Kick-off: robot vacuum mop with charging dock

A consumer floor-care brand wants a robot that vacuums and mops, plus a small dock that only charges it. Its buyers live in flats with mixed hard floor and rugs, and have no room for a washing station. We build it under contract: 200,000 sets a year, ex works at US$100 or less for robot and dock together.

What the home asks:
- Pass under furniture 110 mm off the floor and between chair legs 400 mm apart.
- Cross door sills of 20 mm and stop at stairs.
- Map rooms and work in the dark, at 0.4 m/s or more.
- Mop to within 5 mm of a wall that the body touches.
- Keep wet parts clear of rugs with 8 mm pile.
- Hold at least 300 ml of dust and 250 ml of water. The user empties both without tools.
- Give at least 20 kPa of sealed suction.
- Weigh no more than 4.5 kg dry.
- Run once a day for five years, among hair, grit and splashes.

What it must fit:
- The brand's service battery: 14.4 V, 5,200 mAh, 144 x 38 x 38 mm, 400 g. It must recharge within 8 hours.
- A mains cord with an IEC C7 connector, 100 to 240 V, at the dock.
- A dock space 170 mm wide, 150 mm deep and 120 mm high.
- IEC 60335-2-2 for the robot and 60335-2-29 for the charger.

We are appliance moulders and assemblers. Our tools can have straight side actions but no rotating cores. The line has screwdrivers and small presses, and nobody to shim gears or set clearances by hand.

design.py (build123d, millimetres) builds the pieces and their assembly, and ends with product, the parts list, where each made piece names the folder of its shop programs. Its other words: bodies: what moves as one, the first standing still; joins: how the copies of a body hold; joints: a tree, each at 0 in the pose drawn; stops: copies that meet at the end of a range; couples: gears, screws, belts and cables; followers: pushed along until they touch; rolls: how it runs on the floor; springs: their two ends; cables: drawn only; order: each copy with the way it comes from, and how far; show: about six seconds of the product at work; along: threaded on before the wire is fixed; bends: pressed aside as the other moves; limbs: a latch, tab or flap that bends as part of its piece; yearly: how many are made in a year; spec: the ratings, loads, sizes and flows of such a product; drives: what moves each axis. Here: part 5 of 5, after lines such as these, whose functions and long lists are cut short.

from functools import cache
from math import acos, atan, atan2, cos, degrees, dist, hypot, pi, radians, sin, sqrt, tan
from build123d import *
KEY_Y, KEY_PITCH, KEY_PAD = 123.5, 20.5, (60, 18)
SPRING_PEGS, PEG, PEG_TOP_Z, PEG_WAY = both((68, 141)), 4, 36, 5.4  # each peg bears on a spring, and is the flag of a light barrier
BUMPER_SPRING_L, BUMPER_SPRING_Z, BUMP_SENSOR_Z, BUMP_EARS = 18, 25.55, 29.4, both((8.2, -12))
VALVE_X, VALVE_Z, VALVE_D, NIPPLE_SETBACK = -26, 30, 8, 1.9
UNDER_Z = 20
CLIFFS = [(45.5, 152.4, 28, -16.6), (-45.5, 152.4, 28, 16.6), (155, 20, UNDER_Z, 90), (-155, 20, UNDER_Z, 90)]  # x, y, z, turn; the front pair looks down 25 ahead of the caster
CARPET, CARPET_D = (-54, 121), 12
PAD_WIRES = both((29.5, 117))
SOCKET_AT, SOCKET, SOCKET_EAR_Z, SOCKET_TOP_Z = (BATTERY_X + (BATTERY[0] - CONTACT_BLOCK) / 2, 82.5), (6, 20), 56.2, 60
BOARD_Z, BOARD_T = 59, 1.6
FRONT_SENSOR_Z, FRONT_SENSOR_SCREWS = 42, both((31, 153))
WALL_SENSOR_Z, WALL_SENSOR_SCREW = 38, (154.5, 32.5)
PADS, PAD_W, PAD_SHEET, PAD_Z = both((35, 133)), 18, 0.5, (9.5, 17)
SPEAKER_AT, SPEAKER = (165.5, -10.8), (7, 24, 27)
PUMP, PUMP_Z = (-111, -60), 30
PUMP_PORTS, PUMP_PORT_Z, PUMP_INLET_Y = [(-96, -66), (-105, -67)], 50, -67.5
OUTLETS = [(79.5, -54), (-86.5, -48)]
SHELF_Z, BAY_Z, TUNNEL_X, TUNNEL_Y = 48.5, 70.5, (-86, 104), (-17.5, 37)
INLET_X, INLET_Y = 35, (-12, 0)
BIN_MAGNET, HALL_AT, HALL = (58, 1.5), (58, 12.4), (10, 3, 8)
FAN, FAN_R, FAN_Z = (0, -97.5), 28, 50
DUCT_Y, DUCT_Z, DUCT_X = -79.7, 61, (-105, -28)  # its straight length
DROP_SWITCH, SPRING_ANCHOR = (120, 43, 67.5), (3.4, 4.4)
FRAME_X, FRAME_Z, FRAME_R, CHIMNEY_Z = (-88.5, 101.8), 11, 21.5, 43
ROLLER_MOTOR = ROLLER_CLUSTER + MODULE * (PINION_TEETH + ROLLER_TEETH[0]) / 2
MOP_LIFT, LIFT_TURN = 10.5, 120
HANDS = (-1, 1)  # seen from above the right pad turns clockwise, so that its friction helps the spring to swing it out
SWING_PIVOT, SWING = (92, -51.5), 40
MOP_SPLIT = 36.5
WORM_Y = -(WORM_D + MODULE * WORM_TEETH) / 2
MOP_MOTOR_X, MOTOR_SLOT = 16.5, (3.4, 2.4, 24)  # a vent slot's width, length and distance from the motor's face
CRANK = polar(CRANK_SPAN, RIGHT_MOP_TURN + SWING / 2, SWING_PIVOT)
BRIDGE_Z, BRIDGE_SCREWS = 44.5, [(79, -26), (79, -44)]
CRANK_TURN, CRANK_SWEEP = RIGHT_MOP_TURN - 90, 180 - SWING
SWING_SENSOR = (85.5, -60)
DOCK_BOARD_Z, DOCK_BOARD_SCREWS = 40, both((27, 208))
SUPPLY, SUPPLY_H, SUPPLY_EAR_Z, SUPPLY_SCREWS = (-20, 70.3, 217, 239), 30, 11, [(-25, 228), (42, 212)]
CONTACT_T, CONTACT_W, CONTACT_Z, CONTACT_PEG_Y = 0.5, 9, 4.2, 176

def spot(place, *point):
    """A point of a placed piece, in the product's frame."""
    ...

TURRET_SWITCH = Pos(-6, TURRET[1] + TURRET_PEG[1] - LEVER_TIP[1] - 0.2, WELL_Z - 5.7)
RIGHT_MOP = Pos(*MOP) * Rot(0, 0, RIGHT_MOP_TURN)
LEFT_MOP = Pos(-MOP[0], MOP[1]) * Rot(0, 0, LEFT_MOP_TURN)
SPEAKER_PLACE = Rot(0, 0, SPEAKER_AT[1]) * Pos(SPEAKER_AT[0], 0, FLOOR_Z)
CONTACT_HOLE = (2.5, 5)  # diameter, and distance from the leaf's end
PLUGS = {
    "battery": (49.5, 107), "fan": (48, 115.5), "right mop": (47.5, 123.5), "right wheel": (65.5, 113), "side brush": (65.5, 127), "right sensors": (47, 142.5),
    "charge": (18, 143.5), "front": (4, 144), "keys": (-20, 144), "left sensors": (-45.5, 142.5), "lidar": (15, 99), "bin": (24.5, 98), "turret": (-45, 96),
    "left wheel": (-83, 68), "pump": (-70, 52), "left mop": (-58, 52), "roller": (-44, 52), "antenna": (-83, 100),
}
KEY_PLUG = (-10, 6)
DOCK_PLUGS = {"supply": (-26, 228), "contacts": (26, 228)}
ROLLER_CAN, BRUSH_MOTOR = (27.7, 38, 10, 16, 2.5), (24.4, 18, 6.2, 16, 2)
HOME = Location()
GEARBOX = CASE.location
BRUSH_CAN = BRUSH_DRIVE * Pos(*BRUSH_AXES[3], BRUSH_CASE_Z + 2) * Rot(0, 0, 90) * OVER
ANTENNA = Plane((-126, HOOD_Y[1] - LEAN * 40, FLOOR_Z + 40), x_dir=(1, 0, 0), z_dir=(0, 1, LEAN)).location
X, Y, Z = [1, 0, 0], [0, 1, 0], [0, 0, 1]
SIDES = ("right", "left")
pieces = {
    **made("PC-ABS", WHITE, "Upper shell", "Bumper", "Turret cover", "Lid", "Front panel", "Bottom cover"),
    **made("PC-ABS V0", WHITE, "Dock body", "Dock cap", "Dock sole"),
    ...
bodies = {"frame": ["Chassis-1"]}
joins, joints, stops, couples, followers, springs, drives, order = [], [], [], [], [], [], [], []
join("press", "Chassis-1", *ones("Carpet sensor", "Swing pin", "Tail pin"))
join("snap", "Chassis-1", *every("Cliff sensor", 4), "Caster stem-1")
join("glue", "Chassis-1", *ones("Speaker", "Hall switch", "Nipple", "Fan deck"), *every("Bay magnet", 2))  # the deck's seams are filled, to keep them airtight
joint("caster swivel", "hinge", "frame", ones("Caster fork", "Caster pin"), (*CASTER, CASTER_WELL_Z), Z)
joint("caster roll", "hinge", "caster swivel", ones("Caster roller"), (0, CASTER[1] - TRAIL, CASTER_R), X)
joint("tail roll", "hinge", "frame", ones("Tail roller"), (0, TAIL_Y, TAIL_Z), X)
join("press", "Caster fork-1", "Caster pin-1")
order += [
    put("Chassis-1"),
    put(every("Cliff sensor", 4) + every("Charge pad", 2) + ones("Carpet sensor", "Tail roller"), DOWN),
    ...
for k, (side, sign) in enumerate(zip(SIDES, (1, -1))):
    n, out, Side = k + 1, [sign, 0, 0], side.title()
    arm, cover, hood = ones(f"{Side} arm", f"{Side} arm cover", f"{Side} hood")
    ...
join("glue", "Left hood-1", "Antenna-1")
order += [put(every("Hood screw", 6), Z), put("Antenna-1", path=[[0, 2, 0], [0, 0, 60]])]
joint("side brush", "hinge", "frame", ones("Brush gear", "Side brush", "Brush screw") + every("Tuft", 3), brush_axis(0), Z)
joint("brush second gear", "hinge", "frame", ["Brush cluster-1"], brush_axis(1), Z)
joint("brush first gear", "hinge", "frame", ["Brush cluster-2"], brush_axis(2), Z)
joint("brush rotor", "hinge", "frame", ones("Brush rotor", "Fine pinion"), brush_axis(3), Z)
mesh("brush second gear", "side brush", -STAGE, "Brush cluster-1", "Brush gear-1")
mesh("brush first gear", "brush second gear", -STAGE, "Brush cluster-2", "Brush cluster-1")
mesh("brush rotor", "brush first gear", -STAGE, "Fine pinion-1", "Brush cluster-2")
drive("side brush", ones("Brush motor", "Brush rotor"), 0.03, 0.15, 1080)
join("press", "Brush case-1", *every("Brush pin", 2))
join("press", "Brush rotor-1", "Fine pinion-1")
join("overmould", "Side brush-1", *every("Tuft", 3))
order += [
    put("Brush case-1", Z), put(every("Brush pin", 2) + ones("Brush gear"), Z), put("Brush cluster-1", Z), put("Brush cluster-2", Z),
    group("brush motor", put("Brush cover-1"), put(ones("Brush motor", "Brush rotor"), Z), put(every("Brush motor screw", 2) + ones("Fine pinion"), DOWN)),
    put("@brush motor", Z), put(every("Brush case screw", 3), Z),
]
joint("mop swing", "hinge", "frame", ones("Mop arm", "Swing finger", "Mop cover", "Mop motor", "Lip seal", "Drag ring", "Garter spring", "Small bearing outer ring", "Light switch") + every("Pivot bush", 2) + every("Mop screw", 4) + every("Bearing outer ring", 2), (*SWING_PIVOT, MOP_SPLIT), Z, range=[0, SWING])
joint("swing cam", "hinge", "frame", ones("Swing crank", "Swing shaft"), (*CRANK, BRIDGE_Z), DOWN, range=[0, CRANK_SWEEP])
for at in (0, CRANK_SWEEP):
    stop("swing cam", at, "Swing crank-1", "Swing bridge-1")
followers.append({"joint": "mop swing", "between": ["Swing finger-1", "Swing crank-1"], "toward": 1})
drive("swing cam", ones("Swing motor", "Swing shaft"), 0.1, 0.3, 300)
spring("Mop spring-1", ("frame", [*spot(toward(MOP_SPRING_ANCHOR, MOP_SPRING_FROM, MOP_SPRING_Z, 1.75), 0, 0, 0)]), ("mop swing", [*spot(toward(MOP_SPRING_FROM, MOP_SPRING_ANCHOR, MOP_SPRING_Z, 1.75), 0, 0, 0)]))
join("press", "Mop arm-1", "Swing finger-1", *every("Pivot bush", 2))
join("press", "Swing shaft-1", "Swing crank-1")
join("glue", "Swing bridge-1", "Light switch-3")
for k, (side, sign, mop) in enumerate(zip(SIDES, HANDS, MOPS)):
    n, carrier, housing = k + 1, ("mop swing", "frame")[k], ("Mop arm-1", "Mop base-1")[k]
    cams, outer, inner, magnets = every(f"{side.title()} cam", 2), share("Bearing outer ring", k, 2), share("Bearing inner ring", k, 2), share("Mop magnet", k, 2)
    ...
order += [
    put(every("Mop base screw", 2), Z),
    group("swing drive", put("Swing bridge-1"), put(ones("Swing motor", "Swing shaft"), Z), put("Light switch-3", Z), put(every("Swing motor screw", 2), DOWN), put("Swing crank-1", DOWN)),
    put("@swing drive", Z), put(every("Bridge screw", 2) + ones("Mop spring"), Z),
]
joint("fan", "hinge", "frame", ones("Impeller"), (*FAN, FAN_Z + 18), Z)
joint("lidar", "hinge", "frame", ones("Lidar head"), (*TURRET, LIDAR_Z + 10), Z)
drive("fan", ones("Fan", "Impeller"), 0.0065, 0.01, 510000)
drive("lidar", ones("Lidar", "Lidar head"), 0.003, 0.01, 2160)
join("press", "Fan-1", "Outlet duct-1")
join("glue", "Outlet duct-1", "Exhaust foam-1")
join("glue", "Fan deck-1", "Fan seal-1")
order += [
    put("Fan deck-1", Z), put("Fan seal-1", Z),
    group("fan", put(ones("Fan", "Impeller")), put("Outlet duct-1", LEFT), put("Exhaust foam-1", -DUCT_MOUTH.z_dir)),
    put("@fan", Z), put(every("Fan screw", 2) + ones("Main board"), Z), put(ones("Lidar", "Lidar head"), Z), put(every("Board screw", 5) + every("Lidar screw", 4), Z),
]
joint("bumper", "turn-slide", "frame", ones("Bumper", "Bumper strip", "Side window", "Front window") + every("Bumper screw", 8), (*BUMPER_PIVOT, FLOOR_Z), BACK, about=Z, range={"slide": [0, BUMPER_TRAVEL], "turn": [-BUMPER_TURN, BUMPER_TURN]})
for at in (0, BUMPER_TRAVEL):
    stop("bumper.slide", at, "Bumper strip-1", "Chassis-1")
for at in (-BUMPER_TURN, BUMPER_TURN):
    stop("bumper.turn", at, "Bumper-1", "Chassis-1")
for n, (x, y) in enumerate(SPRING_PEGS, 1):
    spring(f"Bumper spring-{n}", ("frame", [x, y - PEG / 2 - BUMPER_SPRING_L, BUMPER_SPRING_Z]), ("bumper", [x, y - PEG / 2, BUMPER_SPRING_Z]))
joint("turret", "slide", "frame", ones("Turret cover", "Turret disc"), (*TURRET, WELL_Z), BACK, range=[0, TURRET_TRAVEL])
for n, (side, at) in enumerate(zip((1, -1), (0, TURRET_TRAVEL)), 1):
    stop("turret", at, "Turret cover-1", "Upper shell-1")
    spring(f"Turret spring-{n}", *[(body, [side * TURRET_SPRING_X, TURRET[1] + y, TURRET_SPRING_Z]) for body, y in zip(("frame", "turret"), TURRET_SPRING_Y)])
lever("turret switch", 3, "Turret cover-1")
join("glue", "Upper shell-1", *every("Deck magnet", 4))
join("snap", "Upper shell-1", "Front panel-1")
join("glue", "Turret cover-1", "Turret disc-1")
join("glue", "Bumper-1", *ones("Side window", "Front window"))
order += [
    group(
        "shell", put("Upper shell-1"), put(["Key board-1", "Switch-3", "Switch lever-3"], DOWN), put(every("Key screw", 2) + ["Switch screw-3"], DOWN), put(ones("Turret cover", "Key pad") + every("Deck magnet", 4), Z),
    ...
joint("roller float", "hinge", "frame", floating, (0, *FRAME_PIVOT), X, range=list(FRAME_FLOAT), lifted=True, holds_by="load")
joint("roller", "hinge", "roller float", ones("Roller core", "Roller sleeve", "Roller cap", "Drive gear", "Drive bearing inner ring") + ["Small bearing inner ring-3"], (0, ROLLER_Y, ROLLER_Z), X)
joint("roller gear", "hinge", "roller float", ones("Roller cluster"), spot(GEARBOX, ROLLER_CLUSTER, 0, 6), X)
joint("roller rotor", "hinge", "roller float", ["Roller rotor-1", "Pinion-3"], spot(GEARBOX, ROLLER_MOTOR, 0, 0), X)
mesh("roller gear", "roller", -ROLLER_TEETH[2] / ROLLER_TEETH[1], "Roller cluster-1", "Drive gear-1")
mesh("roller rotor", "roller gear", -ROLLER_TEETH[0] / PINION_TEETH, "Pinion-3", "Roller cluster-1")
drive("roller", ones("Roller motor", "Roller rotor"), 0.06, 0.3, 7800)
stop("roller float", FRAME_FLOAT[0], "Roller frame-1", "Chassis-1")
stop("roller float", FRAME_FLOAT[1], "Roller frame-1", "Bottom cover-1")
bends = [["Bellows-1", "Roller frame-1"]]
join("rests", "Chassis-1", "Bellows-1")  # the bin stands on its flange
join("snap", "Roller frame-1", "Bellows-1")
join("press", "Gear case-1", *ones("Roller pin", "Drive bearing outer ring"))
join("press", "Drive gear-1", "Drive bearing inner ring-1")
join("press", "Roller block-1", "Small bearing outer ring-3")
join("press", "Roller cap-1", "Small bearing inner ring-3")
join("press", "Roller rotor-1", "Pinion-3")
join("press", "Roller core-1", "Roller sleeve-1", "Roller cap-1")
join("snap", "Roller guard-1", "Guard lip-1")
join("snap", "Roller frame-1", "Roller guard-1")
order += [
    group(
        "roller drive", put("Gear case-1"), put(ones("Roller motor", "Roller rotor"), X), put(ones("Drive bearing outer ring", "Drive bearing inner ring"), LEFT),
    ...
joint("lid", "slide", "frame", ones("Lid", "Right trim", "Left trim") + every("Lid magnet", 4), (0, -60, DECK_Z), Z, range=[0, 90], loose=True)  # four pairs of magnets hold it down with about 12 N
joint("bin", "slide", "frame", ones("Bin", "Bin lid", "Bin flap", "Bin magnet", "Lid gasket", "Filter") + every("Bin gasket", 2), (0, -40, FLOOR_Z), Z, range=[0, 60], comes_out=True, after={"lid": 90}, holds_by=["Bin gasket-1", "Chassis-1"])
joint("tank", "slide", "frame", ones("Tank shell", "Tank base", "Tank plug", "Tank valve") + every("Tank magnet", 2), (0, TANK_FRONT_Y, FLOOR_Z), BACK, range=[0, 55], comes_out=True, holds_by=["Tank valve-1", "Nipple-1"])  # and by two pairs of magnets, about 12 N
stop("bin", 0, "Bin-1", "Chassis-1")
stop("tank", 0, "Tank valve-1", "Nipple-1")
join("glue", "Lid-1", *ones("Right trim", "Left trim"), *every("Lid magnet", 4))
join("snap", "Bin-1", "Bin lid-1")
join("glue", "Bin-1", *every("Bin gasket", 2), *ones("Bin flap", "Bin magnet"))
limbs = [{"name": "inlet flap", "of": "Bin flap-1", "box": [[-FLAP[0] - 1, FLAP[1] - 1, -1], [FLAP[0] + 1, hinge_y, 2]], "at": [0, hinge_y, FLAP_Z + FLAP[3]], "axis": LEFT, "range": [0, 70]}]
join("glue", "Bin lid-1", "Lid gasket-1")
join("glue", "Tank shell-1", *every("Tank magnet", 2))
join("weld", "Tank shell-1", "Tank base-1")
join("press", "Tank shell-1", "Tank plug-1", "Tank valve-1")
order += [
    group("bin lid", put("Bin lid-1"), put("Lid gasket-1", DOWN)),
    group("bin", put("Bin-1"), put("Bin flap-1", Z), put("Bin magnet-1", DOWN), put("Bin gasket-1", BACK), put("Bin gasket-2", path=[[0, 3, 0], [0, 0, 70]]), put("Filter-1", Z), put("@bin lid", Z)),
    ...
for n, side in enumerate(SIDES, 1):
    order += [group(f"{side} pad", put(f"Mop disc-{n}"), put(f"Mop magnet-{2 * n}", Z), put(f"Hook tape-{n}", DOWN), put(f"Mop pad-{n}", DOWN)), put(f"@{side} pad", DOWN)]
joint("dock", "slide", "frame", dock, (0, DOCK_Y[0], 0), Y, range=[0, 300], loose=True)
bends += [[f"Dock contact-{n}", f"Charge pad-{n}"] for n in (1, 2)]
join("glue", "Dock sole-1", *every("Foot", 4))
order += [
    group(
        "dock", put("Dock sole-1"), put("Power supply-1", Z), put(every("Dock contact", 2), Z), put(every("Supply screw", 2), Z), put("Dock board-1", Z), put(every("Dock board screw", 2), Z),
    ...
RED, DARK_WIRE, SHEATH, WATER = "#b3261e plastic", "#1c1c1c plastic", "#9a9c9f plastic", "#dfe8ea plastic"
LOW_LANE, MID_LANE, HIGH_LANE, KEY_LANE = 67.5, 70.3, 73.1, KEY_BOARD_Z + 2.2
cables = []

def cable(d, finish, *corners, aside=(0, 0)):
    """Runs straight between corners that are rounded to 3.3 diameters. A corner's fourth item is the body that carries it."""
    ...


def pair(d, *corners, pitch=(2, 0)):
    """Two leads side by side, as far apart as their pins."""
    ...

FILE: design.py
def plug(name, height, dx=0, dy=0):
    """Out of a header on the main board, and up to that height."""
    x, y = PLUGS[name]
    return [(x + dx, y + dy, z) for z in (BOARD_Z + BOARD_T, height)]


SENSOR_WAYS, SENSOR_PITCH = {"right": 14, "left": 12}, 1.25  # JST GH, with pin 1 on the right
SENSOR_PINS = {  # the middle of each cable's pins
    "right": {"bump": 2, "side cliff": 5, "wall": 8, "front cliff": 11, "speaker": 13.5},
    "left": {"carpet": 2, "front cliff": 5, "side cliff": 8, "bump": 11},
}


def sensor_plug(side, name, height):
    return plug(f"{side} sensors", height, SENSOR_PITCH * ((SENSOR_WAYS[side] + 1) / 2 - SENSOR_PINS[side][name]))


def on(body, place, *points):
    return [(*spot(place, *point), body) for point in points]


MOP_LEAD = [(MOP_MOTOR_X + 44.3, WORM_Y, MOP_SPLIT), (MOP_MOTOR_X + 32.5, WORM_Y, MOP_SPLIT)]
MOP_SWITCH_LEAD = [(25, 1, HIGH_LANE), (4.5, 0, HIGH_LANE)]
for pin, colour in zip(range(-4, 5), [RED] * 4 + [SHEATH] + [DARK_WIRE] * 4):
    x, y = SOCKET_AT[0], SOCKET_AT[1] + 2 * pin
    cable(1.4, colour, *plug("battery", 68.3, 2.5 * pin), (x, y, 68.3), (x, y, SOCKET_TOP_Z))
cable(3.4, SHEATH, *plug("fan", 72.9), (76, 100, 72.9), (76, -72, 72.9), (47, -80, 64.5), (47, FAN[1] - 2, 61.5), (FAN_R + 4, FAN[1] - 2, 61.5))

for colour, pole in ((RED, 1), (DARK_WIRE, -1)):
    tab = pole * (BRUSH_MOTOR[0] / 2 - 4)
    cable(1, colour, *plug("side brush", 66.8, dy=-pole), *on("frame", BRUSH_CAN, (-tab, 0, -27.8), (-tab, 0, -BRUSH_MOTOR[1] - 3)))
    tab = ROLLER_MOTOR + pole * (ROLLER_CAN[0] / 2 - 4)
    lane = -45.5 - pole * 1.2
    loop = [(lane, 41.5, 68), (lane - 3, 41.5, 53), (lane - 3, 64, 53), (lane - 3, 64, 29), (lane - 3, 46, 29), (lane, 44, 44), (-45.5, 36, 53 + pole * 3)]
    cable(1.4, colour, *plug("roller", 68, -pole), *loop, *on("roller float", GEARBOX, (tab, 0, -ROLLER_CAN[1] - 3.6)))
pair(1, *plug("pump", HIGH_LANE - 1), (-95, 40, HIGH_LANE - 1), (-95, -43, HIGH_LANE - 1), (-126, -47, 66), (-126, PUMP[1], 58), (-126, PUMP[1], PUMP_Z + 15))
pair(1, *plug("right mop", MID_LANE, -6), (41.5, 111.5, MID_LANE), (79, 96, MID_LANE), (79, 0, MID_LANE), (CRANK[0], -20, 71.3), (*CRANK, 71.2))
cable(1.5, SHEATH, *plug("right mop", 68.3, 7), (81.5, 120, 68.6), (81.5, -42, 64), (*SWING_SENSOR, 60), (*SWING_SENSOR, BRIDGE_Z + 3))
pair(1.2, *plug("right mop", 71, 2), (62, 116, 71), (80, 111, 70.6), (92, 99, 69.5), (102, 84, 63.6), (102, -43, 65), *on("mop swing", RIGHT_MOP, (MOP_LEAD[0][0], WORM_Y, 60), *MOP_LEAD))
cable(1.2, SHEATH, *plug("right mop", HIGH_LANE, 5), (84, 118, HIGH_LANE), (84, -35, HIGH_LANE), (*SWING_PIVOT, HIGH_LANE), *on("mop swing", RIGHT_MOP, *MOP_SWITCH_LEAD))
pair(1.2, *plug("left mop", HIGH_LANE - 1, -3), (-91, 35, HIGH_LANE - 1), (-91, -40, HIGH_LANE - 1), (-102, -44, 66), (-133, -44, 58), (-133, -70, 44), *on("frame", LEFT_MOP, *MOP_LEAD))
cable(1.2, SHEATH, *plug("left mop", HIGH_LANE, 4), (-86.5, 30, HIGH_LANE), (-86.5, -50, HIGH_LANE), (-112, -58, HIGH_LANE), *on("frame", LEFT_MOP, *MOP_SWITCH_LEAD))
cable(1.5, SHEATH, *plug("lidar", 66), (PLUGS["lidar"][0], 85.9, 66))
cable(1.5, SHEATH, *plug("front", 66.5), (PLUGS["front"][0], 156, 66.5), (PLUGS["front"][0], 156, FRONT_SENSOR_Z + 15))
cable(1.8, SHEATH, *plug("keys", KEY_LANE), *[(*p, KEY_LANE) for p in ((PLUGS["keys"][0], 156.5), (36, 156.5), (36, 140), (KEY_PLUG[0], 140), (KEY_PLUG[0], KEY_Y + KEY_PLUG[1] - 1))])
cable(1.2, SHEATH, *plug("turret", LOW_LANE), (-49, 60, LOW_LANE), (-35, 60, LOW_LANE), (-32, 91.5, LOW_LANE), spot(TURRET_SWITCH, -5, -8.3, 0))
cable(1.2, SHEATH, *plug("bin", 66.5), (35, 91, 66.5), (35, 91, 55.4), (38, 28, 55.4), (HALL_AT[0], 24, 63), (*HALL_AT, 63), (*HALL_AT, SHELF_Z + HALL[2]))
cable(1.1, SHEATH, *plug("antenna", LOW_LANE, 6, 6.5), (-104, 82, 64), spot(ANTENNA, 0, 0, 1))

ROUND_HOOD = [(72, 134), (104, 122), (140, 86), (151.4, 75.4)]
for side, sign, colour in zip(SIDES, (1, -1), (DARK_WIRE, RED)):
    here = lambda *points: [(sign * x, *rest) for x, *rest in points]
    sensors = lambda name, z: sensor_plug(side, name, z)
    outboard = lambda name, z: sensors(name, z) + here(*[(*p, z) for p in ROUND_HOOD])
    over = [(88, 90, 64), (88, 70, 52)] if sign > 0 else [(101.2, 65, 68), (101.2, 71, 52)]
    pair(1.2, *plug(f"{side} wheel", 68, dy=-5), *here(*over, (93.8, 62.5, 43.4, f"{side} suspension")), pitch=(0, 2))
    cable(1.8, SHEATH, *plug(f"{side} wheel", 68, dy=1), *here(*[(x, y + 4, z - 1.5) for x, y, z in over], (93.8, 66, 38.5, f"{side} suspension")))
    over = [(86.5, 110, 71.4), (86.5, 26, MID_LANE)] if sign > 0 else [(100, 62, HIGH_LANE - 1), (100, 26, HIGH_LANE - 1)]
    cable(1.2, SHEATH, *plug(f"{side} wheel", 70.8, dy=6), *here(*over, (DROP_SWITCH[0], 26, 70), (DROP_SWITCH[0], DROP_SWITCH[1] - 8.4, DROP_SWITCH[2])))
    cable(1.2, SHEATH, *sensors("bump", 65.2), *here((73, 140, 65.2), (73, 140, 50), (SPRING_PEGS[0][0], SPRING_PEGS[0][1] - 18, 46), (SPRING_PEGS[0][0], SPRING_PEGS[0][1] - 18, BUMP_SENSOR_Z + 2.6)))
    cable(1.2, SHEATH, *sensors("front cliff", 66), *here((*CLIFFS[0][:2], 66), (*CLIFFS[0][:2], CLIFFS[0][2] + 1)))
    cable(1.2, SHEATH, *outboard("side cliff", LOW_LANE), *here((151.4, CLIFFS[2][1], 62), (*CLIFFS[2][:2], 40), (*CLIFFS[2][:2], UNDER_Z + 1)))
    cable(1.2, colour, *plug("charge", 69, sign), *here((22, 153, 69), (38, 153, 69), (38, 153, 52), (36, 130, 48), (*PAD_WIRES[0], 42), (*PAD_WIRES[0], PAD_Z[1] + PAD_SHEET)))
    x, y = DOCK_PLUGS["contacts"]
    cable(1.2, colour, (x + sign, y, DOCK_BOARD_Z + BOARD_T, "dock"), (x + sign, y, 53, "dock"), *here((37, 202, 53, "dock"), (37, 202, 4.1, "dock"), (PADS[0][0], CONTACT_PEG_Y + CONTACT_HOLE[1], 4.1, "dock")))
cable(1.2, SHEATH, *sensor_plug("right", "wall", 69), *[(*p, 69) for p in ROUND_HOOD], (153.5, 50, 64), (153.5, 50, WALL_SENSOR_Z + 16))
pair(0.8, *sensor_plug("right", "speaker", 70.5), *[(*p, 70.5) for p in ROUND_HOOD], (151.2, -20, 66), *on("frame", SPEAKER_PLACE, (0, 0, 38), (0, 0, SPEAKER[2])), pitch=(SENSOR_PITCH, 0))
cable(1.2, SHEATH, *sensor_plug("left", "carpet", 65.2), (-57, 152, 65.2), (-57, 152, 50), (*CARPET, 42), (*CARPET, UNDER_Z + 1))
x, y = DOCK_PLUGS["supply"]
pair(1.2, *on("dock", HOME, (x, y, DOCK_BOARD_Z + BOARD_T), (x, y, 50), (-41, y, 50), (-41, y, 25), (SUPPLY[0], y, 25)), pitch=(-2, 0))

# Silicone tube, 2 x 4: from the tank to the pump, and on to the drip holes over the pads
cable(4, WATER, (VALVE_X, -121, VALVE_Z), (VALVE_X, -88.5, VALVE_Z), (-49.5, -72, VALVE_Z), (-72, -72, VALVE_Z), (-84, PUMP_INLET_Y, VALVE_Z), (-92, PUMP_INLET_Y, VALVE_Z))
cable(4, WATER, (*PUMP_PORTS[0], PUMP_PORT_Z - 3), (*PUMP_PORTS[0], 72.8), (-50, -73.5, 72.8), (35, -73.5, 72.8), (OUTLETS[0][0], -76, 62), (*OUTLETS[0], 55), (*OUTLETS[0], 24))
cable(4, WATER, (*PUMP_PORTS[1], PUMP_PORT_Z - 3), (*PUMP_PORTS[1], 63), (*OUTLETS[1], 63), (*OUTLETS[1], 24))


def cleaning(turns):
    return {"right mop spin": 360 * HANDS[0] * turns, "left mop spin": 360 * HANDS[1] * turns, "side brush": 360 * turns, "roller": -720 * turns, "fan": 1440 * turns}


product = {
    "name": "Robot vacuum and mop with charging dock",
    "yearly": 200000,
    "pieces": pieces,
    "bodies": bodies,
    "joins": joins,
    "joints": joints,
    "stops": stops,
    "couples": couples,
    "followers": followers,
    "springs": springs,
    "bends": bends,
    "limbs": limbs,
    "drives": drives,
    "rolls": {"along": Y, "wheels": [["right wheel", "Tyre-1"], ["left wheel", "Tyre-2"], ["caster roll", "Caster roller-1"]]},
    "cables": cables,
    "order": order,
    "show": [
        {"move": {"roll": -260, "dock": 260, "lidar": 720}, "seconds": 1.5},
        {"move": {"right mop lift": -HANDS[0] * LIFT_TURN, "left mop lift": -HANDS[1] * LIFT_TURN, "lidar": 1080, **cleaning(1)}, "seconds": 1, "steady": True},
        {"move": {"swing cam": CRANK_SWEEP, "roll": -200, "dock": 200, "lidar": 1800, **cleaning(3)}, "seconds": 1.5, "steady": True},
        {"move": {"roll": -110, "dock": 110, "lidar": 2520, **cleaning(5)}, "seconds": 1.2, "steady": True},
        {"move": {"swing cam": 0, "lidar": 2880, **cleaning(6)}, "seconds": 0.8, "steady": True},
    ],
    "spec": {
        "grams": 3800 + 390,
        "volts": 14.4,
        "flows": [{"of": "air", "in": [0, INLET_Y[0] + 4, CHIMNEY_Z - 3], "out": [DUCT_X[0] - 20, DUCT_Y - 5, DUCT_Z], "open": {"inlet flap": 70}}],
    },
}
